We sell machinery to contractors who spray rice, maize and orchards. They ask for a battery-driven spraying quadcopter that reaches fields a tractor can't, and we want to build our own.

1. Volume: 300 a year. We are a small farm-machinery maker with our own assembly hall. Job shops supply us with castings, sheet metal, plastics, machining, composites, profiles, forgings, rubber and electronics.
2. Payload: 70 litres of spray, 70 kg.
3. Take-off mass under 150 kg, the limit of our customers' licence class.
4. Power: 68 V, as our field chargers give, and 18.5 kW at most in hover with a full tank.
5. Endurance: 5 minutes of hover with a full tank, with a fifth of the charge left. Owners must be able to add a second pack later.
6. Packs are changed by hand, without tools.
7. Ready to fly, it stays within a 3.5 m square pad. Packed, it fits a trailer bay 2.0 m wide, 1.6 m long and 1.0 m high. One person packs it without tools.
8. The rotors must not start unless everything that folds is locked.
9. Spraying: 20 litres a minute over an 8 m swath. The pilot sets droplet size in flight, independently of flow.
10. It holds its height over the crop, warns of obstacles ahead and reports the liquid left.
11. It survives a 2 g landing with a full tank.
12. Electronics protected to IP65. Everything meets pesticide, fertiliser, dust, sun and daily hosing.
13. Cost aim: EUR 9,000 works cost without packs, and EUR 250,000 for all tooling.

The designer's answer:

## What 70 litres asks of the rotors

I estimate the dry craft at 72 kg with one pack: 69 kg of pieces and about 3 kg of leads and hoses. That makes 142 kg at take-off. The sums below are for 140 kg. At 142 kg the loads are 1.4% higher, which brings the motors to 24.3 of their 25 N m in hover and must be included in every strength test, and the hover power is 2% higher.

- Hover: 140 × 9.81 / 4 = 343 N per rotor.
- Peak, at 1.75 times hover: 600 N per rotor.
- Landing at 2 g: 140 × 19.62 / 4 = 687 N per foot pad.

Rotor size follows from endurance and the pad. For the same thrust, power falls as diameter grows.

| Choice | Taken | Rejected, and why |
|---|---|---|
| Rotor | 1.54 m on a 2.3 m diagonal; 18.5 kW | 1.2 m: 18.5 × 1.54 / 1.2 = 23.7 kW, so 4.8 minutes. 1.8 m with the same tip gap: 3.69 m square |
| Arm fold | Sideways, on an upright pin | Downward: the motor ends 6 mm above the floor |
| Droplets | Spinning discs | Pressure nozzles: flow and droplet size change together |
| Booms | Two short fixed ones under the rear arms | A wide boom needs folding joints, which cost money and can leak |
| Tank | Rotomoulded | Blow moulded: a dearer mould, spread over only 300 tanks a year |

Neighbouring rotor discs clear each other by 1,626 − 1,540 = 86 mm.

## Turning 1.54 m rotors without gears

A flat outer-rotor motor drives each propeller directly. The torques needed are estimates, still to be tested.

| Rotor | Needed | Motor gives |
|---|---|---|
| Hover, 1,620 rpm | 24 N m | 25 N m rated |
| Peak, 2,150 rpm | 43 N m | 45 N m |

The margins are thin, but a gearbox would add mass and a wearing part at each arm's end. Two sealed 6004 bearings carry the 20 mm shaft, and the lower one takes the thrust.

A 0.36 kg blade with its centre of mass 0.30 m out pulls 0.36 × 0.30 × 225² = 5.5 kN at peak speed. Two aluminium plates therefore hold its M8 bolt at both ends. Thrust bends the blade root as well, so its strength is still to be tested. In a stiff blade, 300 N at 0.5 m would put 150 N m / 1.2 cm³ = 125 MPa into the 50 × 12 mm root, and damp PA6-GF30 breaks at about 110 MPa. The outward pull eases this; by how much must be worked out before release, and the root thickened if that isn't enough. A spring and friction washers let the blade fold by hand.

## An arm that folds but can't let go

The hinge stands 552 mm from the centre, so peak thrust bends it with 600 × 0.598 = 359 N m. The upright 10 mm pin carries this as a couple between the fork's cheeks: 359 / 0.072 = 5.0 kN, or 64 MPa in shear. Over the 9 mm from cheek to bush it also bends the pin with 45 N m, or about 460 MPa, so the pin is hardened 17-4PH. In steady flight the latch sees, besides its preload, only the motor's reaction, at most 45 N m. That is 45 / 0.055 = 820 N at its cam.

A hand lever turns an eccentric that draws the arm on to two set screws and rests 5° past centre. A sprung red catch keeps the lever shut. A magnet in the lever and a Hall switch in the arm report it locked; otherwise the start is blocked.

Arms are 55 × 51 mm carbon tube. The same section in aluminium would add about 1.3 kg per craft. Where the stub enters the frame, the bond is 46 mm long and carries 526 N m at about 4.8 MPa. Rivets back it up. That stress is a mean along the bond, whose ends see more, so the joint must pass a fatigue test, hot and damp, before flight.

The arm swings 135° and lies along the frame's side, held in a clip on its own stub.

## One frame round two battery bays

Four corners and eight box beams make a ring 370 mm square over the beams. Two packs fit inside it, each held by two wing screws. Side keys refuse a pack that is turned round. The empty rear socket has a screwed cap.

Below, two bent skids of 30 × 2 mm tube and four crossbars surround the tank. At 2 g the foot pad, 116 mm from the skid's corner, bends the tube with 687 × 0.116 = 80 N m, or 69 MPa.

The tank stands on four load cells, which report the liquid left without a float that sloshes.

## Pieces, materials and processes

| Pieces | Material | Process and what it asks |
|---|---|---|
| Corners, motor mounts, leg tees, bar clamps | 6061-T6 | Extruded, then milled or drilled; one constant section each |
| Hinge forks, knuckles, levers, hubs | 7075-T6 | Milled; cutter radii in pockets |
| Motor bases and bells | 6061-T6 | Turned |
| Motor shafts | 42CrMo4 | Turned; bearing seats ground |
| Skids | 6061-T6 tube | Bent at 60 mm radius in the softer T4 state, then aged to T6 |
| Nose and tail decks, sensor bracket | 5052-H32, 2 mm | Laser-cut and bent |
| Blades | PA6-GF30 | Skin moulded over a core, since 12 mm is too thick for one shot |
| Boom hangers, stowage clips, filler lids | PA6-GF30 | Injection moulded with draft |
| Covers | ASA | Injection moulded, 2.5 mm wall |
| Tank | HDPE | Rotomoulded, 3 mm wall, rounded edges |
| Bus bars | Copper, 22 × 5 mm | Cut and drilled |

Packs, stators, magnet rings, bearings, pumps, atomiser motors, radars, camera, flight controller, radio and connectors are bought.

## Current, signals and liquid through the joints

In hover the rotors draw 4 × 68 = 272 A and spraying 10.5 A; the pack is rated for 350 A. Each speed controller limits itself to 150 A, so with spraying and the electronics the craft draws 4 × 150 + 11 = 611 A at most. At 160 A each it would draw about 1 A more than the pack's 650 A peak, which could cut the power in flight. The lower limit costs up to 4% of peak thrust. Supply and signal leads run inside the arms through a sealed plug at each hinge. Two loose turns in the tube give the 60 mm that folding draws out.

Two pumps of 12 litres a minute feed four atomisers through a flowmeter. Bleed hoses return air to the tank's crown, so the pumps prime against closed valves. A front radar, a terrain radar and a camera watch the way.

## Building and mending it

The tank comes first, then its load cells and crossbars, the skids, the frame ring, the arms, the booms, the covers and last the propellers. Four screws free the nose cover from the boards. A speed controller is slower to change: its contacts must be taken out of the arm plug and its leads drawn through the tube.

## Check against the brief

| Need | Verdict |
|---|---|
| 300 a year | Processes chosen for it; to be tested with the suppliers |
| 70 litres | Not shown: about 70.8 usable by estimate, only 1% over, which moulding tolerance can take; to be measured, and the mould enlarged if it falls short. Wings that ended flush with the filler necks would leave about 67. They reach 52 mm further out below the lid latches, their floor is lower and the sump is wider: 71 cm² × 27 cm × 2 = 3.8 litres more |
| Under 150 kg | Not shown: 142 kg is an estimate, only 5% under the limit; to be weighed. A second pack means leaving out 142 + 16.5 − 150 = 8.5 litres for this limit, and more for the power limit below |
| 68 V, 18.5 kW | 68 V met. Power missed: the rotors take 272 × 68 = 18.5 kW at 140 kg, so 18.5 × (142 / 140)^1.5 = 18.9 kW at 142 kg, and spraying adds 10.5 × 68 = 0.7 kW. By these estimates the craft must weigh 136 kg at most, with one pack or two, for 18.5 × (136 / 140)^1.5 + 0.7 = 18.4 kW; hover power must be measured before that limit is fixed. One pack then means leaving out 142 − 136 = 6 litres, and a second pack of 16.5 kg makes that 22.5 litres. To lift a full tank within the limit the craft must lose 6 kg; where has to be worked out |
| 5 minutes | 0.8 × 2.38 kWh / 18.9 kW = 6.0 minutes; to be tested |
| Second pack | Met, with less liquid as above: bay, guides and socket are there. The tail cover's roof is low enough for the pack's head to clear it by 2 mm; 7 mm higher, it would foul the head by 5 mm |
| Pack by hand | Met: two wing screws |
| 3.5 m pad | Met: 3.17 m |
| Trailer bay | Met: about 1.75 × 1.45 × 0.85 m; the fixed booms set the width |
| One person, no tools | Levers and blades work by hand; to be tested. A webbing strap for each rotor, not in the model yet, must tie its folded blades to the arm on the road. How one person gets the craft into the bay, 72 − 16.5 = 55.5 kg without its pack, has to be worked out |
| Locked before start | Arms: sensors fitted, to be tested. Blades: missed; friction alone holds them and nothing senses them, so the pilot must look. Each blade needs a lock that holds it open, and a sensor that blocks the start until it has shut; how to read that on a hub that stops at any angle has to be worked out |
| 20 litres a minute | 24 less 1.4 of bleed = 22.6 by pump rating; to be tested with hoses |
| 8 m swath, droplet size | To be tested |
| Height, obstacles, liquid left | Sensors fitted; to be tested |
| 2 g landing | Skid tube has margin: 69 MPa on four pads, or 138 MPa if only two touch, against a yield of 240 MPa; whole gear to be tested |
| IP65, chemicals | To be tested. The two boards under the covers rely on coating and sealed plugs; the motors are open to the air |
| Cost | Not costed: works cost and tooling must both be worked out from suppliers' prices. Extrusions, the rotomoulded tank, moulded blades and fixed booms serve it |

Weak spots: the motors' torque margin, the strength of the blade roots, and blade flutter, which a spin test must clear before flight.

The model that follows has neither the blade locks with their sensors, nor the rotors' straps, nor the saving of 6 kg. The blade locks and the unproven strength of the blade roots hold up its release; until the weight is saved, the tank can't be filled within the power limit.

design.py (build123d, millimetres) builds the pieces and their assembly, and ends with product, the parts list, where each made piece names the folder of its shop programs. Its other words: bodies: what moves as one, the first standing still; joins: how the copies of a body hold; joints: a tree, each at 0 in the pose drawn; stops: copies that meet at the end of a range; springs: their two ends; cables: drawn only; order: each copy with the way it comes from, and how far; show: about six seconds of the product at work; carries: the load of its use; yearly: how many are made in a year; spec: the ratings, loads, sizes and flows of such a product; drives: what moves each axis; tools: tool points with their payload; balances: it walks, flies, swims or balances. Part 1 of 4:

FILE: design.py
"""Folding crop-spraying quadcopter of the 70 litre class. The nose points to -y, the craft's left is +x."""

import math
from functools import cache
from itertools import combinations

from build123d import *


# ---------------------------------------------------------------- sizes
# Arms. Stations run outward from the craft's centre; +y of an arm is its anticlockwise side, z = 0 its axis.
ARM_Z = 695
ARM_ANGLES = (-45, 45, 135, 225)  # front left, rear left, rear right, front right
TUBE_D, TUBE_WALL = 55, 2
BOND, PILOT_FIT = 0.3, 0.1  # on the diameter: a bond line of 0.15, and a dry seat
SEAT_D = TUBE_D + BOND
RIVET_HOLE, FORK_RIVET, KNUCKLE_RIVET, BOOM_RIVET = 4.9, -80, 66, 501  # blind rivets clock each bonded tube and back up its bond
CLIP_AT, HINGE_AT, RING_AT, CONTROLLER_AT, MOTOR_AT = 441, 552, 673, 966, 1150
STUB_FROM, TUBE_TO = 242, 1180

# Frame ring
FRAME_HALF, BEAM_W, BEAM_WALL, BEAM_END = 185, 25, 2, 118
FRAME_IN = FRAME_HALF - BEAM_W
FRAME_BOTTOM, FRAME_TOP, UPPER_H, LOWER_H = 600, 735, 70, 35
UPPER_Z, LOWER_Z = FRAME_TOP - UPPER_H / 2, FRAME_BOTTOM + LOWER_H / 2
BEAM_BOLT_AT, BEAM_BOLT_Z = 100, (LOWER_Z - 9, LOWER_Z + 9, UPPER_Z - 22, UPPER_Z + 22)
BEAM_BOLTS = [(x, z) for x in (-BEAM_BOLT_AT, BEAM_BOLT_AT) for z in BEAM_BOLT_Z]
WING_FROM, WING_OUT, WING_IN = 84, 4, 7  # the corner's forks round a beam
FORK_PLAY, FORK_STOCK = 0.08, 0.4  # a side: the forks are milled to take drawn tube of 25 +-0.1
CORNER_FACE, CORNER_WALL, ROOT_W, ROOT_H, ROOT_BOLT = 250, 10, 74, 76, 29
CORNER_SIDE = 6  # the two walls that lead the arm's moment into the forks
ROOT_BLOCK_T, ROOT_FLANGE_T, ROOT_NECK_T, ROOT_NECK_D = 20, 16, 10, 63
CAP_SCREWS, CAP_T, ANTENNA_AT = [(244, -19), (244, 19)], 2, 232
BOX_BOLT_X, RAIL_BOLT_Y, SPACER_D = 60, 40, 11
SIDE_LATCH_W, SIDE_LATCH_Z, SIDE_LATCH_OUT, SIDE_LATCH_FOOT = 36, (642, 758), 221, 3

# Arm hinge, from its station
FOLD, LEVER_SWING, CATCH_SWING = 135, 90, 14
PIN, LEVER_PIN, KEEPER_PIN, CATCH_PIN = (0, 16), (50, -49), (-38, -42), (-38, -57)
KEEPER_H, LEVER_EAR_H = 45, 70
PIN_D, BUSH_D, BUSH_L = 10, 12, 10
FORK_FROM, FORK_BOX, FORK_ROOT, FORK_TO = -96, -62, -42, 60
FORK_H, FORK_GAP, FORK_BACK, FORK_FRONT, SLEEVE_D = 80, 64, -36, 33, 62
STUB_END, TUBE_START, CABLE_BORE = -45, 14, 46
KNUCKLE_W, KNUCKLE_H, KNUCKLE_BOX, KNUCKLE_TO, KNUCKLE_EDGE = 61.9, 63.9, 72, 84, 8
LEVER_H, LEVER_WAIST, LEVER_IN, LEVER_OUT, LEVER_END = 46, 24, -48, -64, -58
LEVER_BORE, LEVER_POCKET, LEVER_POCKET_FLOOR = 6.04, (-25, 19), -60
CAM_R, CAM_THROW, CAM_PUSH, CAM_OVER, CAM_FLAT, LEVER_HUB_R = 9.5, 3, 170, 5, 5, 12  # an eccentric: it pushes toward 170 degrees and shuts 5 past centre
STOP_SCREWS, STOP_GAP, STOP_L = [(42, -28), (42, 28)], 0.5, 20  # set at assembly, and again as the cam wears, until the lever shuts with 60 N
LOCK_BITE = 0.035  # what cam and stop screws each spring under that preload
CATCH_H, CATCH_BACK, CATCH_SEAT, SPRING_Y, SPRING_HOLE = 20, 10, 8.3, 5.2, 20  # from the catch's pin
SPRING_D, SPRING_WIRE, SPRING_COILS, SPRING_FREE = 5.4, 1, 14, 26.4  # 34 N fitted, 6 N at the finger
MAGNET_AT, MAGNET_SEAT, SENSOR_AT = 14, 4, 26  # the sensor is on only with the arm open and the lever within 2 degrees of shut, where the catch hooks
PLUG_D, PLUG_Y, PLUG_X, PLUG_BUSH_X = 28, -7, (-82, -47, -27), (-66, -50)  # the arm's connector, which a hand reaches in the folded hinge
STRAP_W, STRAP_T, STRAP_EAR, STRAP_GAP, STRAP_BOSS = 18, 3, 35, 0.5, 7.5
RING_D, RING_L, CLIP_W, CLIP_H, CLIP_EAR, CLIP_LIP = 61, 26, 34, 80, 4, 1.4

# Motor and propeller, heights over the arm's axis
MOUNT_L, MOUNT_HALF, MOUNT_FLANGE, MOUNT_TOP, MOUNT_FLANGE_T = 76, 33, 47, 49, 7
MOUNT_BOLTS = [(x, y) for x in (-22, 22) for y in (-40, 40)]
BUMPER_GRIP = 2  # the end cap's rubber plug is so much larger than the mount's bore
PINCH_X, PINCH_Z, PINCH_HALF, SLIT = (-18, 18), -36, 10, 3
BEARING_D, BEARING_BORE, BEARING_W, BEARING_Z = 42, 20, 12, (46, 74)  # 6004-2RS C3
JOURNAL_D, SHAFT_BORE, SHAFT_FLOOR = BEARING_BORE + 0.01, 13, 74
BASE_D, BASE_TOP, PILOT_D, TOWER_D, STATOR_SEAT, STATOR_KEY = 158, 60, 50, 60, 66, (35, 0)
STATOR_D, CORE_Z, AIR_GAP = 150, (68, 90), 0.5
COILS, COIL_W, SHOE_W = 36, 9, 10  # each coil on a tooth 4.8 wide
POLES, MAGNET_T, MAGNET_GAP = 42, 1.8, 2.5
BELL_D, BELL_WALL, BELL_Z, BELL_PLATE, BELL_TOP = 164, 2, 62, 96, 100
FAN_D, FAN_TOP, FAN_T, FAN_VANES, FAN_SCREW_R = 182, 108, 4, 36, 72
HUB_BOLTS = [(x, y) for x in (-13, 13) for y in (-13, 13)]
HUB_T, HUB_TOP_T, HUB_SEAT, BLADE_AT, ROOT_T, ROOT_HALF, WASHER_T, COLLAR_H = 10, 6, 16, 50, 12, 25, 1, 11
BLADE_Z = FAN_TOP + HUB_T + WASHER_T + ROOT_T / 2
ROOT_PLAY, SPRING_SEAT = 0.2, (25.5, 1.1)  # a disc spring, pressed 0.3, loads the washers with 400 N, so a blade turns at 2 N m
HUB_GAP = ROOT_T + 2 * WASHER_T + ROOT_PLAY
BLADE_FOLD, BLADE_BUSH_D = 90, 12
# Blade sections: station from the bolt, leading edge, trailing edge, pitch angle, crown over the chord, thickness
BLADE_ROWS = [(38, 23, -23, 0, 5.5, 11), (58, 28, -30, 8, 8.5, 12), (88, 33, -42, 15, 11, 12), (130, 37, -49, 17, 11.7, 11.5), (200, 38, -48, 16, 11.2, 10.5),
              (320, 36, -41, 14, 9.2, 8.5), (450, 32, -33, 13, 6.8, 6.5), (580, 28, -26, 11, 4.8, 4.8), (670, 22, -22, 10, 3.5, 3.6), (720, 9, -21, 9, 2.4, 2.6)]
BLADE_SHAPE = [(0, 0, 0.2), (0.03, 0.16, 0.55), (0.1, 0.46, 0.87), (0.25, 0.86, 1), (0.5, 1, 0.7), (0.78, 0.6, 0.3), (1, 0, 0.12)]  # shares of chord, camber and thickness
BLADE_EDGE = 0.9
# A blade is too thick for one shot, so its skin is moulded over a core of the same nylon
BLADE_SKIN, CORE_THIN, CORE_NOSE, CORE_TO, CORE_TAB, CORE_PIPS = 3.8, 1.4, 3.3, 620, 4.5, (3, 5, 6, 7)  # pips stand at these sections
CORE_TAIL, CORE_SHAPE = (0.74, 0.76, 0.76, 0.75, 0.73, 0.66, 0.57, 0.43, 0.32, 0.4), [(0, 0.4), (0.12, 0.85), (0.33, 1), (0.62, 0.75), (1, 0.3)]  # shares of chord and thickness

# Speed controller: x along the arm, z away from the tube
CASE_L, CASE_W, CASE_H, FIN_H, FIN_T, FIN_PITCH, BAND, BAND_H = 160, 80, 21, 12, 1.8, 6.5, (-21, 9), 37
CASE_OFF, CASE_LID_T, GASKET_T, GASKET_SET, STRAP_X = 33, 2, 1, 0.8, 47
POCKET_L, POCKET_W, POCKET_H, LID_SCREW_X, PAD_X = 142, 61, 14.9, 75.5, 35
BANK_X, BANK_ROWS, BANK_TOP = (-4.5, -15.5, -26.5, -37.5), (-22, -11, 0, 11, 22), 27.6  # the capacitors
SWITCH_X, SWITCH_ROWS = 10, (-18, 0, 18)
ESC_BOARD, ESC_HOLES, ESC_SEAT = (138, 58), [(x, y) for x in (-65, 65) for y in (-25, 25)], 10.6
PHASE_Y, PHASE_Z, PHASE_HOLE, FEED_X, FEED_D = (-12, 0, 12), 5.4, 4.4, -12, 24
ESC_SUPPLY, ESC_SIGNAL_X, PHASE_X = (BANK_X[1], 5.5), BANK_X[0], 61  # where the leads meet the board

# Landing gear
LEG_D, LEG_WALL, LEG_BEND_R, LEG_LEAN, FOOT_AT, FOOT_Z, LEG_TOP = 30, 2, 60, 25.5, 372, 20, 586
ARCH_LOW, ARCH_HIGH, ARCH_RISE, PAD_AT, PAD_L = 195, 100, 64, 256, 50
SOCKET_W, SOCKET_L, SOCKET_BOLT, SOCKET_TAB, SOCKET_BOLT_Z = 40, 54, 32, 9, (-82, -57)
BAR_Z, BAR_D, BAR_WALL, BAR_GAP, BAR_SLOT, BAR_BOLTS = 272, 25, 2, 33, 44, (41, 57)
TEE_D, TEE_FIN, TEE_FIN_T, TEE_ENDS, TEE_MITRES, TEE_PADS, TEE_BOLTS = 37, 66, 5, (-40, 52), (-35, 18), (-20, 20), (-17, 36)
CLAMP_W, CLAMP_H, CLAMP_L, CLAMP_BOLT = 48, 16, 24, 18  # bar clamps
LEADS_IN, LEADS_OUT, TIE_Z = -4, 30, (380, 450)  # the leads lie beside three legs
CELL_X, CELL_IN, PUMP_CLAMP_X = 138, 12, 66

# Tank and filler lids
TANK_WALL, TANK_R, TANK_HALF, TANK_WING, TANK_TOP, TANK_FOOT, SUMP_Z = 3, 12, 198, 138, 465, 326, 186
TANK_FEET_HALF, TANK_BLEND, NECK_IN, NECK_OUT, NECK_TOP, OUTLET_D = 302, 6, 297, 448, -18, 36
LID_HINGE_Z, LID_TILT, LID_W, LID_L, LID_H, LID_R, LID_WALL, LID_RIM, LID_DISH = 499, 12, 168, 290, 28, 24, 2.5, 16, 12
LID_PIN, LID_EAR, MOUTH, FILL_D, FILL_AT, FILL_TOP = (93, -21), (14, 18), (96, 218), 50, 8, 9
BRACKET_W, BRACKET_T, BRACKET_PIN, BRACKET_SCREW, LATCH_DROP, LATCH_W = 42, 2, (26, 14), 9, 21, 27
LID_SWING, LATCH_SWING, LID_GASKET_T = 115.5, 43.8, 5
INSERT_D, INSERT_FLANGE = 9, 1.5  # sealed rivet nuts of the lid brackets
TANK_PAD_D, TANK_PAD_T, TANK_BOSS, PAD_HOLE_TO, VENT_AT, RETURN_AT, VENT_D = 46, 3, (20, 16), 12, (-160, 60), (-90, 160), 22
BLEED_X, BLEED_Z, RETURN_Z = 7, -11, 11  # bleed hoses from the top of each pump to the tank's crown

# Booms and atomisers
BOOM_Z, BOOM_D, BOOM_WALL, BOOM_FROM, BOOM_TO, BOOM_SOCKET_TO, BOOM_SLEEVE_D = 285, 22, 1.5, 456, 1160, 516, 29
ATOMISER_AT, ATOMISER_TILT, HANGER, HANGER_D, HANGER_BOLTS = (805, 1138), 18, (-55, 24), 28, (-42, 10)
HANGER_W, HANGER_T, HANGER_WALL, HANGER_CUP, HANGER_LEDGE = 42, 24, 2.5, 14, 3
HOUSING_TOP, HOUSING_D, HOUSING_FLOOR, RIM_D, RIM_Z, INLET_Z, HOUSING_SCREW = -106, 46, -130, 70, -171, -140, 19
DISC_D, DISC_Z, DISC_HUB = 68, -176, 8
SPIN_SCREW, SPIN_FLAT, WELL_R = 9.5, 1.6, 13

# Battery well and electronics
BATTERY_HALF, BATTERY_Y, BATTERY_Z, BATTERY_LOCK = 128, (-122, -14), (469, 792), (149, 58)
LUG_TO, LUG_W, LUG_T, WING_R = 157, 38, 10, 17  # the wings turn above the beam, 4 clear of the pack
KEY_Y, KEY_W, KEY_TO, KEY_Z, KEY_PLAY = 28, 10, 139, (480, 750), 0.5  # an upright key on each side of the pack runs in a guide
GUIDE_WALL, GUIDE_TONGUE, GUIDE_RIVETS = 2.5, 108, [(y, z) for y in (-11, 11) for z in (-22, 22)]
LINK_X, LINK_Z, TRUNK_Z, LINK_SCREW_X, RAIL_UNDER = 146.5, 604.5, 595.5, 135.5, -6  # the links run under the rails, out of the pack's way
BOX_HALF, BOX_FACE, BOX_TOP, BOX_WALL, BOX_BACK = 76, 125, 755, 2.5, 1
BUS_X, BUS_W, BUS_T, BUS_OFF, BUS_Z, BUS_FIX, BUS_STUDS = 30, 22, 5, 19.5, (636, 751.5), (644, 700), (741, 720, 680, 660)
TAB_T, TERMINAL_T, BUS_NUT_HOLE, CAP_SCREW_X, CAP_SCREW_Z = 4, 0.8, 10.5, 36, 5
BOX_WAYS, WAY_W, WAY_DEEP, WAY_PITCH, WAY_Z = (671, 729), 38, 26, 18, BUS_OFF - 5  # two leads leave by each way
DECK_Z, DECK_T, DECK_TO, COVER_WALL, NOSE_SCREWS = 660, 2, 274, 2.5, [(x, z) for x in (-46, 46) for z in (676, 692)]
TAIL_TO, SENSOR_Z, RADAR_BACK, RADAR_SCREWS, CAMERA_SCREWS = 227, 604, 282, [(-20, 640), (20, 640)], [(-14, -262), (14, -262)]
SENSOR_WAY = (0, -222)
POWER_BOARD, POWER_HOLES, POWER_BOARD_AT = (92, 56), [(x, y) for x in (-42, 42) for y in (-24, 24)], (-58, -231)
SPRAY_BOARD, SPRAY_HOLES, BOARD_TOP = (104, 62), [(x, y) for x in (-48, 48) for y in (-27, 27)], 9.6
POWER_PLUGS = {"supply": (-24, 22), "flight": (38, 10), "radio": (38, -8), "front radar": (-40, 13), "camera": (-40, 0), "ground radar": (-40, -13),
               "cells": [(-28, -22), (-13, -22)]}
SPRAY_PLUGS = {"supply": (-46, 9), "flowmeter": (44, 4), "trunk": (0, 24), "outlets": [(6, -24), (18, -24), (30, -24)], "cell": (46, -10),
               "arm": [(11, 24), (23, 24)]}  # the last three on both sides
GRIP_D, GRIP_Y, GRIP_Z, METER_GRIP = 10, 211, 646, -59  # where the leads leave the tail
FLIGHT_AT, FLIGHT_H, FLIGHT_SCREW, RADIO_AT, RADIO_H, RADIO_SCREW, PORT = (24, -231), 22, 29, (80, -231), 16, 26, 12
COMPASS_FOOT, COMPASS_H = 2, 10
PUMP_X, PUMP_Y, PUMP_SCREW, PUMP_PLATE_T, METER_Y, METER_SCREW = 125, 228, 22, 3, 312, 20

THREAD_PITCH = {3: 0.5, 4: 0.7, 5: 0.8, 6: 1, 8: 1.25}
CLEAR = {3: 3.4, 4: 4.5, 5: 5.5, 6: 6.6, 8: 9}
CLINCH = {3: (4.2, 6.3, 1.5), 4: (5.4, 7.9, 2)}  # a clinch nut's shank, body and height
WASHER_H = {"ISO7089": 0.8, "DIN137": 0.5}
TIGHT = 0.02  # interference of a dowel or an outer ring
KNURL = 0.08
CUT, KEEP = Mode.SUBTRACT, Mode.INTERSECT
SIDE = Plane.XZ  # sketch in x and z; its normal is -y
END = Plane.YZ  # sketch in y and z; its normal is +x


# ---------------------------------------------------------------- features
def sin(angle):
    return math.sin(math.radians(angle))


def cos(angle):
    return math.cos(math.radians(angle))


def tan(angle):
    return math.tan(math.radians(angle))


def polar(r, angle, about=(0, 0)):
    return about[0] + r * cos(angle), about[1] + r * sin(angle)


def both_sides(half):
    """A whole outline from its right half."""
    return [*half, *[(-p[0], *p[1:]) for p in reversed(half) if p[0]]]


def oblong(x0, x1, y0, y1, r=0):
    return [(x0, y0, r), (x1, y0, r), (x1, y1, r), (x0, y1, r)]


def centred(w, h, r=0):
    return oblong(-w / 2, w / 2, -h / 2, h / 2, r)


def outline(points):
    """A sketch through corners (u, v) or (u, v, radius)."""
    if sum(a[0] * b[1] - a[1] * b[0] for a, b in zip(points, [*points[1:], points[0]])) < 0:
        points = points[::-1]
    with BuildSketch() as sketch:
        Polygon(*[p[:2] for p in points], align=None)
        for p in points:
            if len(p) > 2 and p[2]:
                fillet(sketch.vertices().sort_by_distance((*p[:2], 0))[0], p[2])
    return sketch.sketch


def prism(shape, start, end, plane=Plane.XY, mode=Mode.ADD, draft=0):
    """Extrudes an outline along the plane's normal; with draft it narrows toward its end."""
    face = (plane.offset(start) * (outline(shape) if isinstance(shape, list) else shape)).faces()
    way = plane.z_dir * math.copysign(1, end - start)
    return extrude([f if f.normal_at().dot(way) > 0 else -f for f in face], abs(end - start), dir=way, taper=draft, mode=mode)


def spun(points, at=(0, 0, 0), way=(0, 0, 1), mode=Mode.ADD):
    """Revolves an outline (radius, height) about an axis."""
    return revolve(Plane(at, z_dir=way) * (SIDE * outline(points)), Axis(at, way), mode=mode)


def rod(d, a, b, mode=Mode.ADD, end_d=None):
    """A cylinder from a to b; with end_d a cone."""
    way = Vector(b) - Vector(a)
    plane = Plane(a, z_dir=way)
    return add(Solid.make_cone(d / 2, end_d / 2, way.length, plane) if end_d else Solid.make_cylinder(d / 2, way.length, plane), mode=mode)


def post(d, at, z0, z1, mode=Mode.ADD, draft=0):
    """An upright cylinder; with draft it narrows toward z1."""
    return rod(d, (*at, z0), (*at, z1), mode, d - 2 * abs(z1 - z0) * tan(draft) if draft else None)


def holes(d, places, z0, z1, draft=0):
    for at in places:
        post(d, at, z0, z1, CUT, draft)


def seat(d, at, way, depth, lead=0.5):
    """A flat-bottomed bore with a lead-in chamfer."""
    spun([(0, 0), (d / 2 + lead, 0), (d / 2, lead), (d / 2, depth), (0, depth)], at, way, CUT)


def tapped(d, at, way, depth):
    """A blind thread, with the tap drill's run-out under it."""
    r, end = (d - THREAD_PITCH[d]) / 2, depth + 2 * THREAD_PITCH[d]
    spun([(0, 0), (d / 2, 0), (d / 2, depth), (r, depth), (r, end), (0, end + r * tan(20))], at, way, CUT)


def folded(path, t):
    """The section of a strip, t thick to the left of a path of square bends with an inside radius of t."""
    ways = [(Vector(b) - Vector(a)).normalized() for a, b in zip(path, path[1:])]
    left = [Vector(-w.Y, w.X) * t for w in ways]
    near, far = [path[0]], [tuple(Vector(path[0]) + left[0])[:2]]
    for k, p in enumerate(path[1:-1]):
        turns_left = ways[k].cross(ways[k + 1]).Z > 0
        near.append((*p, 2 * t if turns_left else t))
        far.append((*tuple(Vector(p) + left[k] + left[k + 1])[:2], t if turns_left else 2 * t))
    return [*near, path[-1], tuple(Vector(path[-1]) + left[-1])[:2], *far[::-1]]


def faceted(corners, inset=0):
    """The convex body over these corners, with every facet but the underside set in by inset."""
    points, facets = [Vector(p) for p in corners], {}
    for a, b, c in combinations(points, 3):
        across = (b - a).cross(c - a)
        for n in (across.normalized(), -across.normalized()) if across.length > 1 else ():
            if all((p - a).dot(n) < 1e-6 for p in points):
                facets[tuple(round(v, 4) + 0 for v in n)] = Plane(a - n * inset * (n.Z > -0.99), z_dir=n)
    with BuildPart() as block:
        Box(2000, 2000, 2000)
        for facet in facets.values():
            split(bisect_by=facet, keep=Keep.BOTTOM)
    return block.part


def left_and_right(points):
    return [(side * x, y, z) for x, y, z in points for side in (1, -1)]


def leg_station(z):
    """How far from the centre a leg's axis lies at this height."""
    return FOOT_AT * math.sqrt(2) - (z - FOOT_Z) * tan(LEG_LEAN)


BAR_AT = leg_station(BAR_Z) * cos(45)  # crossbars from the centre
GEAR_LEAN = math.degrees(math.atan(tan(LEG_LEAN) * cos(45)))  # a skid's plane from upright


# ---------------------------------------------------------------- frame
def on_diagonal(x, y, r=0):
    """A point of the frame's plan as station and offset of the rear left arm."""
    return (x + y) * cos(45), (y - x) * cos(45), r


def about_diagonal(half):
    return [*half, *[(x, -y, r) for x, y, r in reversed(half)]]


def corner_outline(play):
    """The corner's plan, with this play on each side of a beam."""
    return about_diagonal([
        (CORNER_FACE, -ROOT_W / 2, 2), on_diagonal(FRAME_HALF + WING_OUT, 133, 6), on_diagonal(FRAME_HALF + WING_OUT, WING_FROM, 2),
        on_diagonal(FRAME_HALF + 1, WING_FROM), on_diagonal(FRAME_HALF + play, WING_FROM + 1 - play), on_diagonal(FRAME_HALF + play, BEAM_END - 7.5 + play),
        on_diagonal(FRAME_HALF + 0.5, BEAM_END - 7), on_diagonal(FRAME_HALF + 0.5, BEAM_END + 0.1), on_diagonal(FRAME_IN - 0.5, BEAM_END + 0.1),
        on_diagonal(FRAME_IN - 0.5, BEAM_END - 7), on_diagonal(FRAME_IN - play, BEAM_END - 7.5 + play), on_diagonal(FRAME_IN - play, WING_FROM + 1 - play),
        on_diagonal(FRAME_IN - 1, WING_FROM), on_diagonal(FRAME_IN - WING_IN, WING_FROM, 2), on_diagonal(FRAME_IN - WING_IN, 123, 6)])


VOID_SIDE = FRAME_HALF + WING_OUT - CORNER_SIDE
CORNER_VOID = about_diagonal([(CORNER_FACE - CORNER_WALL, -33.5, 1.5), on_diagonal(VOID_SIDE, 136, 6), on_diagonal(VOID_SIDE, 123, 5), on_diagonal(158, 123, 3)])
ROOT_BOLTS = [(y, z) for y in (-ROOT_BOLT, ROOT_BOLT) for z in (-ROOT_BOLT, ROOT_BOLT)]
FLANGE_AT, FLANGE_RIVET = CORNER_FACE + ROOT_BLOCK_T, ROOT_FLANGE_T + ROOT_NECK_T / 2


def make_corner():
    """Extruded corner: two forks take the beams, its outer wall the arm and the leg."""
    inner = CORNER_FACE - CORNER_WALL
    with BuildPart() as corner:
        prism(corner_outline(FORK_PLAY), FRAME_BOTTOM - ARM_Z, FRAME_TOP - ARM_Z)
        prism(CORNER_VOID, FRAME_BOTTOM - ARM_Z, FRAME_TOP - ARM_Z, mode=CUT)
        seat(TUBE_D + PILOT_FIT, (CORNER_FACE, 0, 0), (-1, 0, 0), CORNER_FACE - STUB_FROM)
        rod(CABLE_BORE, (CORNER_FACE, 0, 0), (inner - 1, 0, 0), CUT)
        rod(32, (inner, 0, 0), (190, 0, 0), CUT)  # cable way into the battery well
        for y, z in ROOT_BOLTS:
            rod(6, (CORNER_FACE, y, z), (inner - 1, y, z), CUT)
        for z in SOCKET_BOLT_Z:
            rod(8, (CORNER_FACE, 0, z), (inner - 1, 0, z), CUT)
        for at in CAP_SCREWS:
            tapped(4, (*at, FRAME_TOP - ARM_Z), (0, 0, -1), 9)
        for side in (1, -1):
            for z in BEAM_BOLT_Z:
                spot = [(p[0], side * p[1], z - ARM_Z) for p in (on_diagonal(x, BEAM_BOLT_AT) for x in (200, FRAME_HALF - 1, FRAME_IN - WING_IN - 1))]
                rod(CLEAR[5], spot[0], spot[1], CUT)
                rod(5, spot[1], spot[2], CUT)
    return corner.part


def beam(height, middle, more=(), rivets=()):
    """A length of box tube along x, with the holes for its corners."""
    ends = [(x, z - middle) for x, z in BEAM_BOLTS if abs(z - middle) < height / 2]
    with BuildPart() as tube:
        prism(centred(BEAM_W, height, 2.5), -BEAM_END, BEAM_END, END)
        prism(centred(BEAM_W - 2 * BEAM_WALL, height - 2 * BEAM_WALL, 0.5), -BEAM_END, BEAM_END, END, CUT)
        for x, z in [*ends, *[(x, 0) for x in more]]:
            rod(CLEAR[5], (x, -BEAM_W, z), (x, BEAM_W, z), CUT)
            rod(SPACER_D + 0.2, (x, 0, z), (x, BEAM_W, z), CUT)  # for a sleeve
        for x, z in rivets:
            rod(RIVET_HOLE, (x, 0, z), (x, BEAM_W, z), CUT)
    return tube.part


def make_beam_sleeve():
    return sleeve(SPACER_D, CLEAR[5], BEAM_W - BEAM_WALL)  # keeps a bolt from crushing the tube


def make_upper_side_beam():
    return beam(UPPER_H, UPPER_Z, rivets=GUIDE_RIVETS)


def make_upper_cross_beam():
    return beam(UPPER_H, UPPER_Z, (-BOX_BOLT_X, BOX_BOLT_X))


def make_lower_side_beam():
    return beam(LOWER_H, LOWER_Z, (-RAIL_BOLT_Y, RAIL_BOLT_Y))


def make_lower_cross_beam():
    return beam(LOWER_H, LOWER_Z, (-BOX_BOLT_X, BOX_BOLT_X))


def corner_cap(antenna):
    """Closes the corner's top; the front ones carry the antennas."""
    with BuildPart() as cap:
        prism(about_diagonal([(CORNER_FACE, -ROOT_W / 2, 3), on_diagonal(190, 133, 3), on_diagonal(190, 119, 3), on_diagonal(156, 119, 3)]), 0, CAP_T)
        holes(CLEAR[4], CAP_SCREWS, 0, CAP_T)
        if antenna:
            holes(CLEAR[5], [(ANTENNA_AT, 0), (ANTENNA_AT - 11, 0)], 0, CAP_T)
    return cap.part


def make_corner_cap():
    return corner_cap(False)


def make_antenna_plate():
    return corner_cap(True)


def make_root_block():
    """Bonded to the stub behind the flange, which makes the bond 46 long; z points outward."""
    with BuildPart() as block:
        prism(centred(ROOT_W, ROOT_H, 7), 0, ROOT_BLOCK_T)
        seat(SEAT_D, (0, 0, ROOT_BLOCK_T), (0, 0, -1), ROOT_BLOCK_T)
        holes(CLEAR[6], ROOT_BOLTS, 0, ROOT_BLOCK_T)
    return block.part


def make_root_flange():
    """Bonded and riveted to the stub, and bolted through the root block; z points outward."""
    top = ROOT_FLANGE_T + ROOT_NECK_T
    with BuildPart() as flange:
        prism(centred(ROOT_W, ROOT_H, 7), 0, ROOT_FLANGE_T)
        post(ROOT_NECK_D, (0, 0), 0, top)
        seat(SEAT_D, (0, 0, top), (0, 0, -1), top)
        holes(CLEAR[6], ROOT_BOLTS, 0, top)
        holes(11, ROOT_BOLTS, ROOT_FLANGE_T - 4, top)
        rod(RIVET_HOLE, (0, -ROOT_NECK_D, FLANGE_RIVET), (0, ROOT_NECK_D, FLANGE_RIVET), CUT)
    return flange.part


def carbon_tube(d, wall, length, side_holes=(), under_holes=(), rivets=()):
    with BuildPart() as tube:
        rod(d, (0, 0, 0), (length, 0, 0))
        rod(d - 2 * wall, (0, 0, 0), (length, 0, 0), CUT)
        for x, size, through in side_holes:
            rod(size, (x, -d, 0), (x, d * through, 0), CUT)
        for x, size in under_holes:
            post(size, (x, 0), -d, 0, CUT)
        holes(RIVET_HOLE, [(x, 0) for x in rivets], -d, d)
    return tube.part


def make_stub_tube():
    return carbon_tube(TUBE_D, TUBE_WALL, HINGE_AT + STUB_END - STUB_FROM, rivets=[FLANGE_AT + FLANGE_RIVET - STUB_FROM, HINGE_AT + FORK_RIVET - STUB_FROM])


def make_arm_tube():
    start = HINGE_AT + TUBE_START
    return carbon_tube(TUBE_D, TUBE_WALL, TUBE_TO - start, [(CONTROLLER_AT + FEED_X - start, FEED_D + 6, False), (MOTOR_AT - start, 5.1, True)],
                       rivets=[KNUCKLE_RIVET - TUBE_START])


# ---------------------------------------------------------------- arm hinge
FORK_POCKETS = [[(-39, -25), (-39, 28), (-11, 28), (-11, 7)], [(-37, -31), (-5, 5), (3, 4), (15, -31)], [(7, 7), (20, -31), (53, -31)],
                [(11, 9), (55, -27), (55, 28), (11, 28)]]
TOOTH_Z = (LEVER_WAIST / 2 + 0.5, LEVER_H / 2)
CAM_AT = polar(CAM_THROW, CAM_PUSH - CAM_OVER, LEVER_PIN)
FORK_WALL = -KNUCKLE_W / 2 - STOP_GAP
SLOPE_POCKET, SLOPE_FLOOR = [(-55, -13), (-55, 13), (-44, 19), (-44, -19)], 33.5


def make_hinge_fork():
    """The fixed half: a sleeve on the stub, two ribbed cheeks, and a back wall with two set screws that are the open stop."""
    top, ear = FORK_H / 2, LEVER_H / 2 + 0.3
    plan = [(FORK_BOX, -32), (-54, FORK_BACK, 10), (-46, LEVER_IN, 4), (-32, LEVER_IN, 4), (-22, FORK_BACK, 10), (22, FORK_BACK, 10), (43, -59, 9),
            (FORK_TO, -59, 9), (FORK_TO, FORK_FRONT, 6), (FORK_BOX, FORK_FRONT)]
    cheek = [(FORK_ROOT, FORK_GAP / 2, 8.5), (FORK_TO - 2, FORK_GAP / 2, 0), (FORK_TO + 2, FORK_GAP / 2 + 2, 0)]  # flared, to lead the knuckle in
    with BuildPart() as fork:
        prism(plan, -top, top)
        for up in (1, -1):
            prism([(FORK_BOX, up * 32), (FORK_ROOT, up * top), (FORK_BOX, up * top)], -70, 70, SIDE, CUT)
            for pocket in FORK_POCKETS:
                prism([(*p, 2.6) for p in pocket], up * top, up * (top - 4.5), mode=CUT)
            prism([(*p, 2.6) for p in SLOPE_POCKET], up * top, up * SLOPE_FLOOR, mode=CUT)
            for x0, x1, height in ((-70, 0, KEEPER_H), (0, 70, LEVER_EAR_H)):
                prism(oblong(x0, x1, -70, FORK_BACK), up * height / 2, up * top, mode=CUT)
            prism(oblong(10, 80, up * (TOOTH_Z[0] - 0.3), up * ear, 5.1), 30, 40, SIDE, CUT)  # ways for the knuckle's teeth
        rod(SLEEVE_D, (FORK_FROM, 0, 0), (FORK_BOX, 0, 0))
        prism([*cheek, *[(x, -z, r) for x, z, r in cheek[::-1]]], -40, -FORK_WALL, SIDE, CUT)
        prism(oblong(0, 80, -ear, ear), -FORK_BACK, 70, SIDE, CUT)  # room for the lever
        prism(oblong(-70, 0, -CATCH_H / 2 - 1, CATCH_H / 2 + 1), -FORK_BACK, 70, SIDE, CUT)  # room for the catch
        seat(SEAT_D, (FORK_FROM, 0, 0), (1, 0, 0), STUB_END - FORK_FROM)
        rod(CABLE_BORE, (FORK_FROM, 0, 0), (FORK_ROOT + 1, 0, 0), CUT)
        seat(PIN_D, (*PIN, top), (0, 0, -1), FORK_H)
        post(RIVET_HOLE, (FORK_RIVET, 0), -top, top, CUT)
        for x, z in STOP_SCREWS:
            rod(5, (x, FORK_WALL, z), (x, -70, z), CUT)
        post(6, LEVER_PIN, -top, top, CUT)
        post(4, KEEPER_PIN, -top, top, CUT)
    return fork.part


def make_hinge_knuckle():
    """The swinging half, bonded and riveted to the arm tube; the lever's cam bears on its two round-nosed teeth."""
    top, side = KNUCKLE_H / 2, KNUCKLE_W / 2
    touch = polar(CAM_R - LOCK_BITE, CAM_PUSH, CAM_AT)
    tip, root = (polar(far, CAM_PUSH - 90, touch) for far in (-5, (-side - touch[1]) / sin(CAM_PUSH - 90)))
    teeth = [(20, -side, 7), (28, tip[1], 3), (*tip, 2.5), (*root, 6.2)]
    with BuildPart() as knuckle:
        prism([(0, -side), *teeth, (KNUCKLE_BOX, -side), (KNUCKLE_BOX, side), (-15, side, 14), (-15, 10, 15)], -top, top)
        for z0, z1 in ((-top, -TOOTH_Z[1]), (-TOOTH_Z[0], TOOTH_Z[0]), (TOOTH_Z[1], top)):
            prism(oblong(5, 70, -60, -side), z0, z1, mode=CUT)
        prism([(-60, -top), (side, -top, KNUCKLE_EDGE), (side, top, KNUCKLE_EDGE), (-60, top)], -20, KNUCKLE_BOX, END, KEEP)
        rod(SLEEVE_D - 1, (KNUCKLE_BOX, 0, 0), (KNUCKLE_TO, 0, 0))
        seat(SEAT_D, (KNUCKLE_TO, 0, 0), (-1, 0, 0), KNUCKLE_TO - TUBE_START)
        rod(CABLE_BORE, (-20, 0, 0), (KNUCKLE_TO, 0, 0), CUT)
        post(BUSH_D, PIN, -top, top, CUT)
        post(RIVET_HOLE, (KNUCKLE_RIVET, 0), -top, top, CUT)
    return knuckle.part


def sleeve(outer, inner, length, lead=0.3):
    with BuildPart() as ring:
        spun([(inner / 2, 0), (outer / 2 - lead, 0), (outer / 2, lead), (outer / 2, length - lead), (outer / 2 - lead, length), (inner / 2, length)])
    return ring.part


def make_hinge_bush():
    return sleeve(BUSH_D + 0.04, PIN_D + 0.02, BUSH_L)


def make_lock_lever():
    """Its eccentric draws the arm through the last 3 degrees on to the stop screws, and rests past centre; a quarter turn brings the flat to the teeth."""
    top, heel = LEVER_H / 2, LEVER_PIN[0] + FORK_BACK - LEVER_PIN[1]
    plan = [(LEVER_END, LEVER_IN, 2), (24, LEVER_IN, 7), (45, LEVER_PIN[1] + LEVER_HUB_R, 12), (heel, LEVER_PIN[1] + LEVER_HUB_R, 13), (heel, -61, 2),
            (20, LEVER_OUT - 2, 200), (LEVER_END, LEVER_OUT + 1, 3)]
    back = CATCH_PIN[0] + CATCH_BACK
    flat = math.degrees(math.atan2(PIN[1] - LEVER_PIN[1], PIN[0] - LEVER_PIN[0])) - LEVER_SWING
    with BuildSketch() as relief:
        add(outline([(23, -30), (23, -56, 2.6), (LEVER_PIN[0], -56), (LEVER_PIN[0], -30)]))
        with Locations(CAM_AT):
            Circle(CAM_R, mode=CUT)
        fillet(relief.vertices().sort_by_distance((40, -56, 0))[0], 2.6)
        with Locations(Location(LEVER_PIN, flat) * Pos(CAM_FLAT + 15, 0)):
            Rectangle(30, 50)
    with BuildPart() as lever:
        prism(plan, -top, top)
        for up in (1, -1):
            prism(relief.sketch, up * LEVER_WAIST / 2, up * top, mode=CUT)
        prism(oblong(-70, back, -70, -40), -CATCH_H / 2 - 0.2, CATCH_H / 2 + 0.2, mode=CUT)
        post(LEVER_BORE, LEVER_PIN, -top, top, CUT)
        for up in (1, -1):
            prism(oblong(*LEVER_POCKET, up * 6.5, up * (top - 3), 4.5), -LEVER_IN, -LEVER_POCKET_FLOOR, SIDE, CUT)
        post(4, CATCH_PIN, -top, top, CUT)
        rod(SPRING_D + 0.3, (back, CATCH_PIN[1] + SPRING_Y, 0), (back + SPRING_HOLE, CATCH_PIN[1] + SPRING_Y, 0), CUT)
        rod(8.1, (MAGNET_AT, LEVER_IN, 0), (MAGNET_AT, LEVER_IN - MAGNET_SEAT, 0), CUT)
    return lever.part


def make_lock_catch():
    """Hooks the keeper pin; its back rocks between two stops on the lever."""
    reach = KEEPER_PIN[1] - CATCH_PIN[1]
    with BuildPart() as catch:
        prism([(CATCH_BACK, -6), (CATCH_SEAT, 1.5, 3), (CATCH_SEAT, 8), (7, 12, 3), (6.6, reach + 5.3, 1), (2, reach + 5.3, 1), (-1.6, reach + 2),
               (3, reach + 2.6, 2.05), (3, 9, 3), (-6, 5, 6), (-22, 2, 6), (-33, 9, 1.5), (-35, -6, 2)], -CATCH_H / 2, CATCH_H / 2)
        post(4.1, (0, 0), -CATCH_H, CATCH_H, CUT)
    return catch.part


SPRING_FITTED = CATCH_BACK + SPRING_HOLE - CATCH_SEAT


def make_catch_spring():
    with BuildPart() as spring:
        spun(oblong(SPRING_D / 2 - SPRING_WIRE, SPRING_D / 2, 0, SPRING_FITTED))
    return spring.part


def half_clamp(boss, web):
    """Half a strap round the arm tube, which runs along x; it opens from the mould along z."""
    outer = TUBE_D / 2 + STRAP_T
    with BuildPart() as strap:
        rod(2 * outer, (-STRAP_W, 0, 0), (STRAP_W, 0, 0))
        prism(centred(STRAP_W, 90), STRAP_GAP, 40, mode=KEEP, draft=1)
        prism(centred(STRAP_W - 1, 2 * STRAP_EAR + 11, 6), STRAP_GAP, STRAP_GAP + STRAP_T, draft=1)
        if web:
            prism(centred(3, 2 * STRAP_EAR), STRAP_GAP, boss, draft=0.6)
        for y in (-STRAP_EAR, STRAP_EAR):
            post(10, (0, y), STRAP_GAP, boss, draft=1)
            post(CLEAR[4] + 2 * boss * tan(0.6), (0, y), 0, boss, CUT, 0.6)
        rod(TUBE_D, (-STRAP_W, 0, 0), (STRAP_W, 0, 0), CUT)
    return strap.part


def make_tube_strap():
    return half_clamp(STRAP_BOSS, False)


def make_controller_saddle():
    return half_clamp(CASE_OFF, True)


def folded_tube():
    """Where the tube's rubber ring lies when the arm is folded, seen from the clip's station: z along the tube, x out of the jaws."""
    swing = Pos(HINGE_AT - CLIP_AT + PIN[0], PIN[1]) * Rot(0, 0, FOLD)
    return Plane((swing * Pos(RING_AT - HINGE_AT - PIN[0], -PIN[1])).position, x_dir=polar(1, FOLD - 90), z_dir=polar(1, FOLD))


JAWS, CLIP_PULL = folded_tube(), (-66, CLIP_W / 2 + 1)


def on_jaws(u, w):
    return tuple(JAWS.from_local_coords((u, 0, w)))[:2]


CLIP_BACK = [(11, STRAP_GAP), (11, 36, 20), on_jaws(-36, -CLIP_W / 2), on_jaws(17, -CLIP_W / 2)]


def make_stowage_clip():
    """Holds the folded arm: the lips of its jaws close behind the rubber ring. It leaves the mould along the folded tube."""
    top, mouth, wall, (back, front) = CLIP_H / 2, RING_D / 2 - CLIP_LIP, 2.6, CLIP_PULL
    mirrored = lambda half: [*half, *[(u, -v, r) for u, v, r in half[::-1]]]
    along = lambda w: JAWS.from_local_coords((0, 0, w))
    with BuildPart() as pockets:
        for up in (1, -1):
            for cell in ([(-100, 1.2), (-100, 19.2), (-73.2, 21.2), (-73.2, 1.2)], [(-70.8, 1.2), (-70.8, 21.4), (-62, 22.1), (-50.2, 25.7), (-50.2, 1.2)],
                         [(-47.8, 1.2), (-47.8, 26.4), (-29.2, 32.3), (-29.2, 1.2)], [(-26.8, 10), (-26.8, 33), (-14, 37.1), (-1.5, 33.8), (-1.5, 10)]):
                prism([(u, up * v, 1.5) for u, v in cell], front, back, JAWS, draft=0.6)
        rod(RING_D + 2 * wall, along(back), along(front), CUT, RING_D + 2 * wall - 1.8)
        prism([(8, -20), (8, 37.2, 23), on_jaws(-37.2, 3 - CLIP_W / 2), on_jaws(17, 3 - CLIP_W / 2), (150, -20)], -50, 50, mode=CUT)  # the web that closes them
    with BuildPart() as clip:
        prism(mirrored([(-102, 22, 0), (-62, 25, 30), (-14, top + 0.4, 8), (8, mouth + 4.8, 20), (19, mouth + 5.4, 0)]), back, front, JAWS, draft=0.6)
        add(pockets.part, mode=CUT)
        prism([*CLIP_BACK, on_jaws(17, CLIP_W / 2), on_jaws(-30, CLIP_W / 2), (-11, 66, 20), (-11, STRAP_GAP)], -50, 50, mode=KEEP)
        rod(TUBE_D + 2 * STRAP_T, (-11, 0, 0), (11, 0, 0))
        prism(oblong(STRAP_GAP, STRAP_GAP + CLIP_EAR, -STRAP_EAR - 6, STRAP_EAR + 6), -11, 11, END)
        prism(oblong(-40, STRAP_GAP, -50, 50), -20, 20, END, CUT)
        prism(mirrored([(0, mouth + 0.35, 0), (12, mouth + 0.35, 0), (20, mouth + 2.8, 0)]), front, back, JAWS, CUT, 0.6)
        rod(RING_D - 1, along(back), along(front), CUT, RING_D + 0.76)
        rod(TUBE_D, (-30, 0, 0), (30, 0, 0), CUT)
        for z in (-STRAP_EAR, STRAP_EAR):
            rod(CLEAR[4], (0, 0, z), (0, STRAP_GAP + CLIP_EAR, z), CUT)
    return clip.part


def make_tube_ring():
    with BuildPart() as ring:
        spun(oblong(TUBE_D / 2, RING_D / 2, -RING_L / 2, RING_L / 2))
    return ring.part


# ---------------------------------------------------------------- motor
def mount_section():
    under = MOUNT_TOP - MOUNT_FLANGE_T
    with BuildSketch() as section:
        add(outline(both_sides([(PINCH_HALF, PINCH_Z - 6, 2), (PINCH_HALF, -20), (26, -6), (MOUNT_HALF, -6, 1), (MOUNT_HALF, under, 1.5),
                                (MOUNT_FLANGE, under, 1), (MOUNT_FLANGE, MOUNT_TOP, 1)])))
        add(outline(oblong(-29, 29, 0, under, 3)), mode=CUT)
        Circle(MOUNT_HALF - 1)
        fillet([v for v in section.vertices() if abs(abs(v.X) - 29) < 0.01 and 5 < v.Y < 20], 1.5)
    return section.sketch


def make_motor_mount():
    """An extruded collar, slit underneath and pinched on the tube by two screws; two more reach into the tube and keep the rotor upright."""
    end = MOUNT_L / 2
    with BuildPart() as mount:
        prism(mount_section(), -end, end, END)
        seat(TUBE_D + 0.05, (-end, 0, 0), (1, 0, 0), MOUNT_L)
        prism(centred(MOUNT_L, SLIT), PINCH_Z - 10, 0, mode=CUT)
        seat(PILOT_D + 0.05, (0, 0, MOUNT_TOP), (0, 0, -1), MOUNT_FLANGE_T + 1)
        holes(CLEAR[6], MOUNT_BOLTS, MOUNT_TOP - MOUNT_FLANGE_T - 2, MOUNT_TOP)
        for x in PINCH_X:
            rod(CLEAR[5], (x, PINCH_HALF, PINCH_Z), (x, 0, PINCH_Z), CUT)
            rod(5, (x, 0, PINCH_Z), (x, -PINCH_HALF, PINCH_Z), CUT)
        rod(5, (0, -MOUNT_HALF, 0), (0, MOUNT_HALF, 0), CUT)
    return mount.part


def make_mount_cap():
    """A rubber bumper that plugs the mount's bore; z points outward."""
    shield = lambda w: both_sides([(31 - w, -34 + w, 30 - w), (39 - w, MOUNT_TOP - 1 - w, 4)])
    r = (TUBE_D + BUMPER_GRIP) / 2
    with BuildPart() as cap:
        prism(shield(0), 0, 11, draft=8)
        fillet(cap.edges().group_by(Axis.Z)[-1], 2)
        spun([(0, 0), (r, 0), (r, -5), (r - 1.4, -7), (0, -7)])
        post(TUBE_D - 12, (0, 0), -7, 7, CUT, 2)
        prism(oblong(-29, 29, 31, 42, 3), 0, 7, mode=CUT, draft=2)
    return cap.part


BASE_VENTS = [polar(65, a) for a in range(15, 360, 30)]


def make_motor_base():
    """Carries the stator on its tower and the two bearings inside it, which are pressed in with retaining compound for 180 C.

    The lower one takes the thrust on its shoulder."""
    low, high, r = BEARING_Z[0], BEARING_Z[1] + BEARING_W, (BEARING_D - TIGHT) / 2
    with BuildPart() as base:
        spun([(r + 0.5, low), (PILOT_D / 2 - 0.5, low), (PILOT_D / 2, low + 0.5), (PILOT_D / 2, MOUNT_TOP, 0.5), (51, MOUNT_TOP), (53, 56.5, 1), (BASE_D / 2 - 2, 56.5),
              (BASE_D / 2, 58.5), (BASE_D / 2, BASE_TOP), (39, BASE_TOP, 1), (39, STATOR_SEAT), (TOWER_D / 2 - 0.03, STATOR_SEAT, 0.5), (TOWER_D / 2 - 0.03, high - 0.5),
              (TOWER_D / 2 - 0.5, high), (r + 0.5, high), (r, high - 0.5), (r, BEARING_Z[1] - 0.1), (r - 2.5, BEARING_Z[1] - 0.1), (r - 2.5, low + BEARING_W), (r, low + BEARING_W),
              (r, low + 0.5)])
        holes(20, BASE_VENTS, MOUNT_TOP, BASE_TOP)
        holes(6, MOUNT_BOLTS, MOUNT_TOP, BASE_TOP)
        post(4 - TIGHT, STATOR_KEY, MOUNT_TOP, STATOR_SEAT, CUT)
    return base.part


def make_stator():
    """Wound stator on its spider"""
    with BuildPart() as coil:
        prism(oblong(72, STATOR_D, -SHOE_W / 2, SHOE_W / 2), *CORE_Z)
        post(STATOR_D, (0, 0), *CORE_Z, KEEP)
        prism(oblong(54, 72, -COIL_W / 2, COIL_W / 2, 2), CORE_Z[0] - 4, CORE_Z[1] + 3.5)
    with BuildPart() as stator:
        spun([(TOWER_D / 2, STATOR_SEAT + 0.6), (TOWER_D / 2 + 0.6, STATOR_SEAT), (39, STATOR_SEAT), (39, 74), (49, 74), (49, CORE_Z[0]), (55, CORE_Z[0]), (55, CORE_Z[1]),
              (49, CORE_Z[1]), (49, 78), (34, 78), (34, 84), (TOWER_D / 2, 84)])
        with PolarLocations(0, COILS, 180 / COILS):
            add(coil.part)
        post(4.05, STATOR_KEY, STATOR_SEAT, 73, CUT)
    return stator.part


def make_magnet_ring():
    """Magnets in a steel yoke"""
    inside, outside = STATOR_D / 2 + AIR_GAP, BELL_D / 2 - BELL_WALL - 0.03
    with BuildPart() as ring:
        spun(oblong(inside, outside, *CORE_Z))
        with Locations((0, 0, sum(CORE_Z) / 2)), PolarLocations(inside, POLES):
            Box(2 * MAGNET_T, MAGNET_GAP, CORE_Z[1] - CORE_Z[0], mode=CUT)
    return ring.part


FAN_SCREWS = [polar(FAN_SCREW_R, a) for a in range(45, 360, 90)]

def make_motor_bell():
    r, inside = BELL_D / 2, BELL_D / 2 - BELL_WALL
    with BuildPart() as bell:
        spun([(10.025, BELL_PLATE + 0.6), (10.6, BELL_PLATE), (inside - 2, BELL_PLATE, 1), (inside - 2, CORE_Z[1]), (inside, CORE_Z[1]), (inside, BELL_Z + 0.5), (inside + 0.5, BELL_Z),
              (r - 0.5, BELL_Z), (r, BELL_Z + 0.5), (r, BELL_TOP - 1), (r - 1, BELL_TOP), (PILOT_D / 2, BELL_TOP, 0.5), (PILOT_D / 2, FAN_TOP - 0.5), (PILOT_D / 2 - 0.5, FAN_TOP),
              (10.025, FAN_TOP)])
        holes(24, [polar(50, a) for a in range(0, 360, 45)], BELL_PLATE, BELL_TOP)  # cooling air
        holes(CLEAR[6], HUB_BOLTS, BELL_PLATE, FAN_TOP)
        holes(4, FAN_SCREWS, BELL_PLATE, BELL_TOP)
    return bell.part


def make_fan_disc():
    """Keeps spray off the bell and draws air up through the windings."""
    under = FAN_TOP - FAN_T
    with BuildPart() as vane:
        prism(oblong(66, FAN_D / 2 - 0.5, -1.2, 1.2), under, BELL_TOP, draft=2)
    with BuildPart() as fan:
        spun([(PILOT_D / 2 + 0.2, under), (FAN_D / 2, under), (FAN_D / 2 - 0.2, FAN_TOP, 1.5), (PILOT_D / 2 + 0.4, FAN_TOP)])
        with PolarLocations(0, FAN_VANES):
            add(vane.part)
        for at in FAN_SCREWS:
            post(9, at, under, BELL_TOP, draft=2)
            spun([(0, BELL_TOP), (CLEAR[4] / 2, BELL_TOP), (CLEAR[4] / 2 + 0.1, FAN_TOP - 2.15), (4.5, FAN_TOP), (0, FAN_TOP)], (*at, 0), mode=CUT)
    return fan.part


def make_motor_shaft(spare=0):
    """Its bearing seat is ground to k5"""
    r, low, high = BEARING_BORE / 2, BEARING_Z[0] + 0.3, BEARING_Z[1] + BEARING_W
    journal = JOURNAL_D / 2 + spare
    with BuildPart() as shaft:
        spun([(0, low), (r - 0.5, low), (journal, low + 0.5), (journal, high), (13, high), (13, high + 2), (24, high + 2), (24, BELL_PLATE), (r, BELL_PLATE, 0.5), (r, FAN_TOP + 3.5),
              (r - 0.5, FAN_TOP + 4), (0, FAN_TOP + 4)])
        tapped(8, (0, 0, low), (0, 0, 1), 19)
        spun([(0, SHAFT_FLOOR), (SHAFT_BORE / 2, SHAFT_FLOOR + SHAFT_BORE / 2 * tan(20)), (SHAFT_BORE / 2, FAN_TOP + 4), (0, FAN_TOP + 4)], mode=CUT)
        holes(6, HUB_BOLTS, high + 2, BELL_PLATE)
    return shaft.part


def make_bearing_spacer():
    return sleeve(25, BEARING_BORE + 0.2, BEARING_Z[1] - BEARING_Z[0] - BEARING_W)


def make_shaft_washer():
    return sleeve(26, 8.5, 3)  # takes the rotor's thrust


# ---------------------------------------------------------------- propeller
BLADE_BOLTS = [(0, -BLADE_AT), (0, BLADE_AT)]


def make_hub():
    """Lower clamp plate; the block in its middle stops the folded blades."""
    top, tip = HUB_T + HUB_GAP, BLADE_AT + 23
    with BuildPart() as hub:
        prism(centred(48, 2 * tip, 22), 0, HUB_T)
        prism(centred(44, 2 * (BLADE_AT - ROOT_HALF - 0.03), 3), HUB_T, top)
        seat(BEARING_BORE + 0.05, (0, 0, 0), (0, 0, 1), 5)
        holes(CLEAR[6], HUB_BOLTS, 0, top)
        holes(11, HUB_BOLTS, HUB_SEAT, top)
        holes(8, BLADE_BOLTS, 0, HUB_T)
    return hub.part


def make_hub_plate():
    tip = BLADE_AT + 22
    half = [(20, -tip, 19), (20, -30, 8), (15, -22, 8), (15, 22, 8), (20, 30, 8), (20, tip, 19)]
    with BuildPart() as plate:
        prism(both_sides(half), 0, HUB_TOP_T)
        prism(centred(18, 62, 6), HUB_TOP_T - 3, HUB_TOP_T, mode=CUT)
        holes(8.2, BLADE_BOLTS, 0, HUB_TOP_T)
        holes(SPRING_SEAT[0], BLADE_BOLTS, 0, SPRING_SEAT[1])
    return plate.part


def make_friction_washer():
    with BuildPart() as washer:
        spun(oblong(BLADE_BUSH_D / 2 + 0.2, 20, 0, WASHER_T))
    return washer.part


def make_disc_spring():
    with BuildPart() as spring:  # at its free height
        spun([(12.5, 0), (12.5, 0.7), (6.1, 1.6), (6.1, 0.9)])
    return spring.part


def make_blade_bush():
    return sleeve(BLADE_BUSH_D - 0.1, 8.1, HUB_GAP + SPRING_SEAT[1])  # the bolt clamps it, and not the blade


def make_bolt_collar():
    with BuildPart() as collar:
        spun([(4.2, 0), (8.5, 0), (8.5, 2), (6.2, 3.5), (6.2, COLLAR_H), (4.2, COLLAR_H)])
    return collar.part


def on_chord(row, hand, ahead, up=0):
    """A point of a section, so far toward the leading edge and over the chord."""
    return row[0], hand * ahead, ahead * tan(row[3]) + up


def foil(back, face):
    with BuildLine() as section:
        Spline(*back)
        Line(back[-1], face[-1])
        Spline(*face[::-1])
        Line(face[0], back[0])
    return Face(section.wire())


def blade_sides(row, hand):
    """Points of a section's back and of its face."""
    _, lead, trail, _, crown, thick = row
    return [[on_chord(row, hand, lead + (trail - lead) * u, (crown - thick / 2) * camber + up * max(thick * t, BLADE_EDGE) / 2) for u, camber, t in BLADE_SHAPE] for up in (1, -1)]


def on_camber(row, hand, share):
    """Midway between back and face, at this share of the chord."""
    return Edge.make_spline([(Vector(a) + Vector(b)) / 2 for a, b in zip(*blade_sides(row, hand))]) @ share


@cache
def blade_form(hand):
    """Along x from its bolt; hand 1 turns anticlockwise."""
    top = ROOT_T / 2
    root = [(-24, -23.5, 22), (12, -ROOT_HALF, 30), (40, -ROOT_HALF, 5), (40, ROOT_HALF, 5), (12, ROOT_HALF, 30), (-24, 23.5, 22)]
    with BuildPart() as part:
        loft([foil(*blade_sides(row, hand)) for row in BLADE_ROWS])
        for up in (1, -1):
            prism(root, 0, up * top, draft=2)
        for up in (1, -1):
            post(BLADE_BUSH_D + 0.3, (0, 0), up * top, 0, CUT, 1)
    return part.part


@cache
def core_room(hand):
    """What the core takes of the blade."""
    sections = []
    for row, tail in zip(BLADE_ROWS, CORE_TAIL):
        nose, thick = CORE_NOSE / (row[1] - row[2]), max(row[5] - 2 * BLADE_SKIN, row[5] / 3)
        back, face = ([on_camber(row, hand, nose + (tail - nose) * u) + (0, 0, up * max(thick * t, CORE_THIN) / 2) for u, t in CORE_SHAPE] for up in (1, -1))
        sections.append(Face(Wire.make_polygon(back + face[::-1])))
    with BuildPart() as core:
        loft(sections)
        split(bisect_by=END.offset(CORE_TO), keep=Keep.BOTTOM)
        for up in (1, -1):
            prism([(-21, -21, 19), (38.5, -22, 4), (38.5, 22, 4), (-21, 21, 19)], 0, up * (ROOT_T / 2 - BLADE_SKIN), draft=2)
            prism(oblong(-26, -18, CORE_TAB - 1.8, CORE_TAB + 1.8), 0, up * 1.6, draft=2)  # a tab for its gate
            for row in (BLADE_ROWS[k] for k in CORE_PIPS):
                at = on_camber(row, hand, 0.25)
                post(2.6, (at.X, at.Y), at.Z + up * 0.2, at.Z + up * (row[5] / 2 + 1), draft=3)
        post(BLADE_BUSH_D - 1, (0, 0), -ROOT_T, ROOT_T, CUT)
    return core.part


def blade(hand, mode=CUT):
    """The skin, or with KEEP the core."""
    form, room = blade_form(hand), core_room(hand)
    with BuildPart() as shot:
        add(form)
        add(room, mode=mode)
    return shot.part


def make_blade_core_ccw():
    return blade(1, KEEP)


def make_blade_core_cw():
    return blade(-1, KEEP)


def make_blade_ccw():
    return blade(1)


def make_blade_cw():
    return blade(-1)


# ---------------------------------------------------------------- speed controller
STRAP_SCREWS = [(x, y) for x in (-STRAP_X, STRAP_X) for y in (-STRAP_EAR, STRAP_EAR)]
LID_SCREWS = [(-LID_SCREW_X, 24), (-LID_SCREW_X, -24), (LID_SCREW_X, 24), (LID_SCREW_X, -24)]


def case_section():
    """Fins on both sides of a raised band, and a plain land at the inner end."""
    end, tip = CASE_L / 2, CASE_H + FIN_H
    gap = FIN_PITCH - FIN_T
    starts = [BAND[0] - gap - k * FIN_PITCH for k in range(6)] + [BAND[1] + k * FIN_PITCH for k in range(10)]
    with BuildSketch() as section:
        add(outline([(-end, 0), (end, 0), (end, CASE_H, 2), (end - 6, tip, 0.5), (BAND[1], tip), (BAND[1] - 3, BAND_H, 1), (BAND[0] + 3, BAND_H, 1), (BAND[0], tip),
                     (-end + 16, tip, 2), (-end, tip - 6, 3)]))
        with Locations(*[(x + gap / 2, (CASE_H if x > BAND[0] else BANK_TOP + 1.6) + 15) for x in starts]):
            SlotOverall(30, gap, rotation=90, mode=CUT)
    return section.sketch
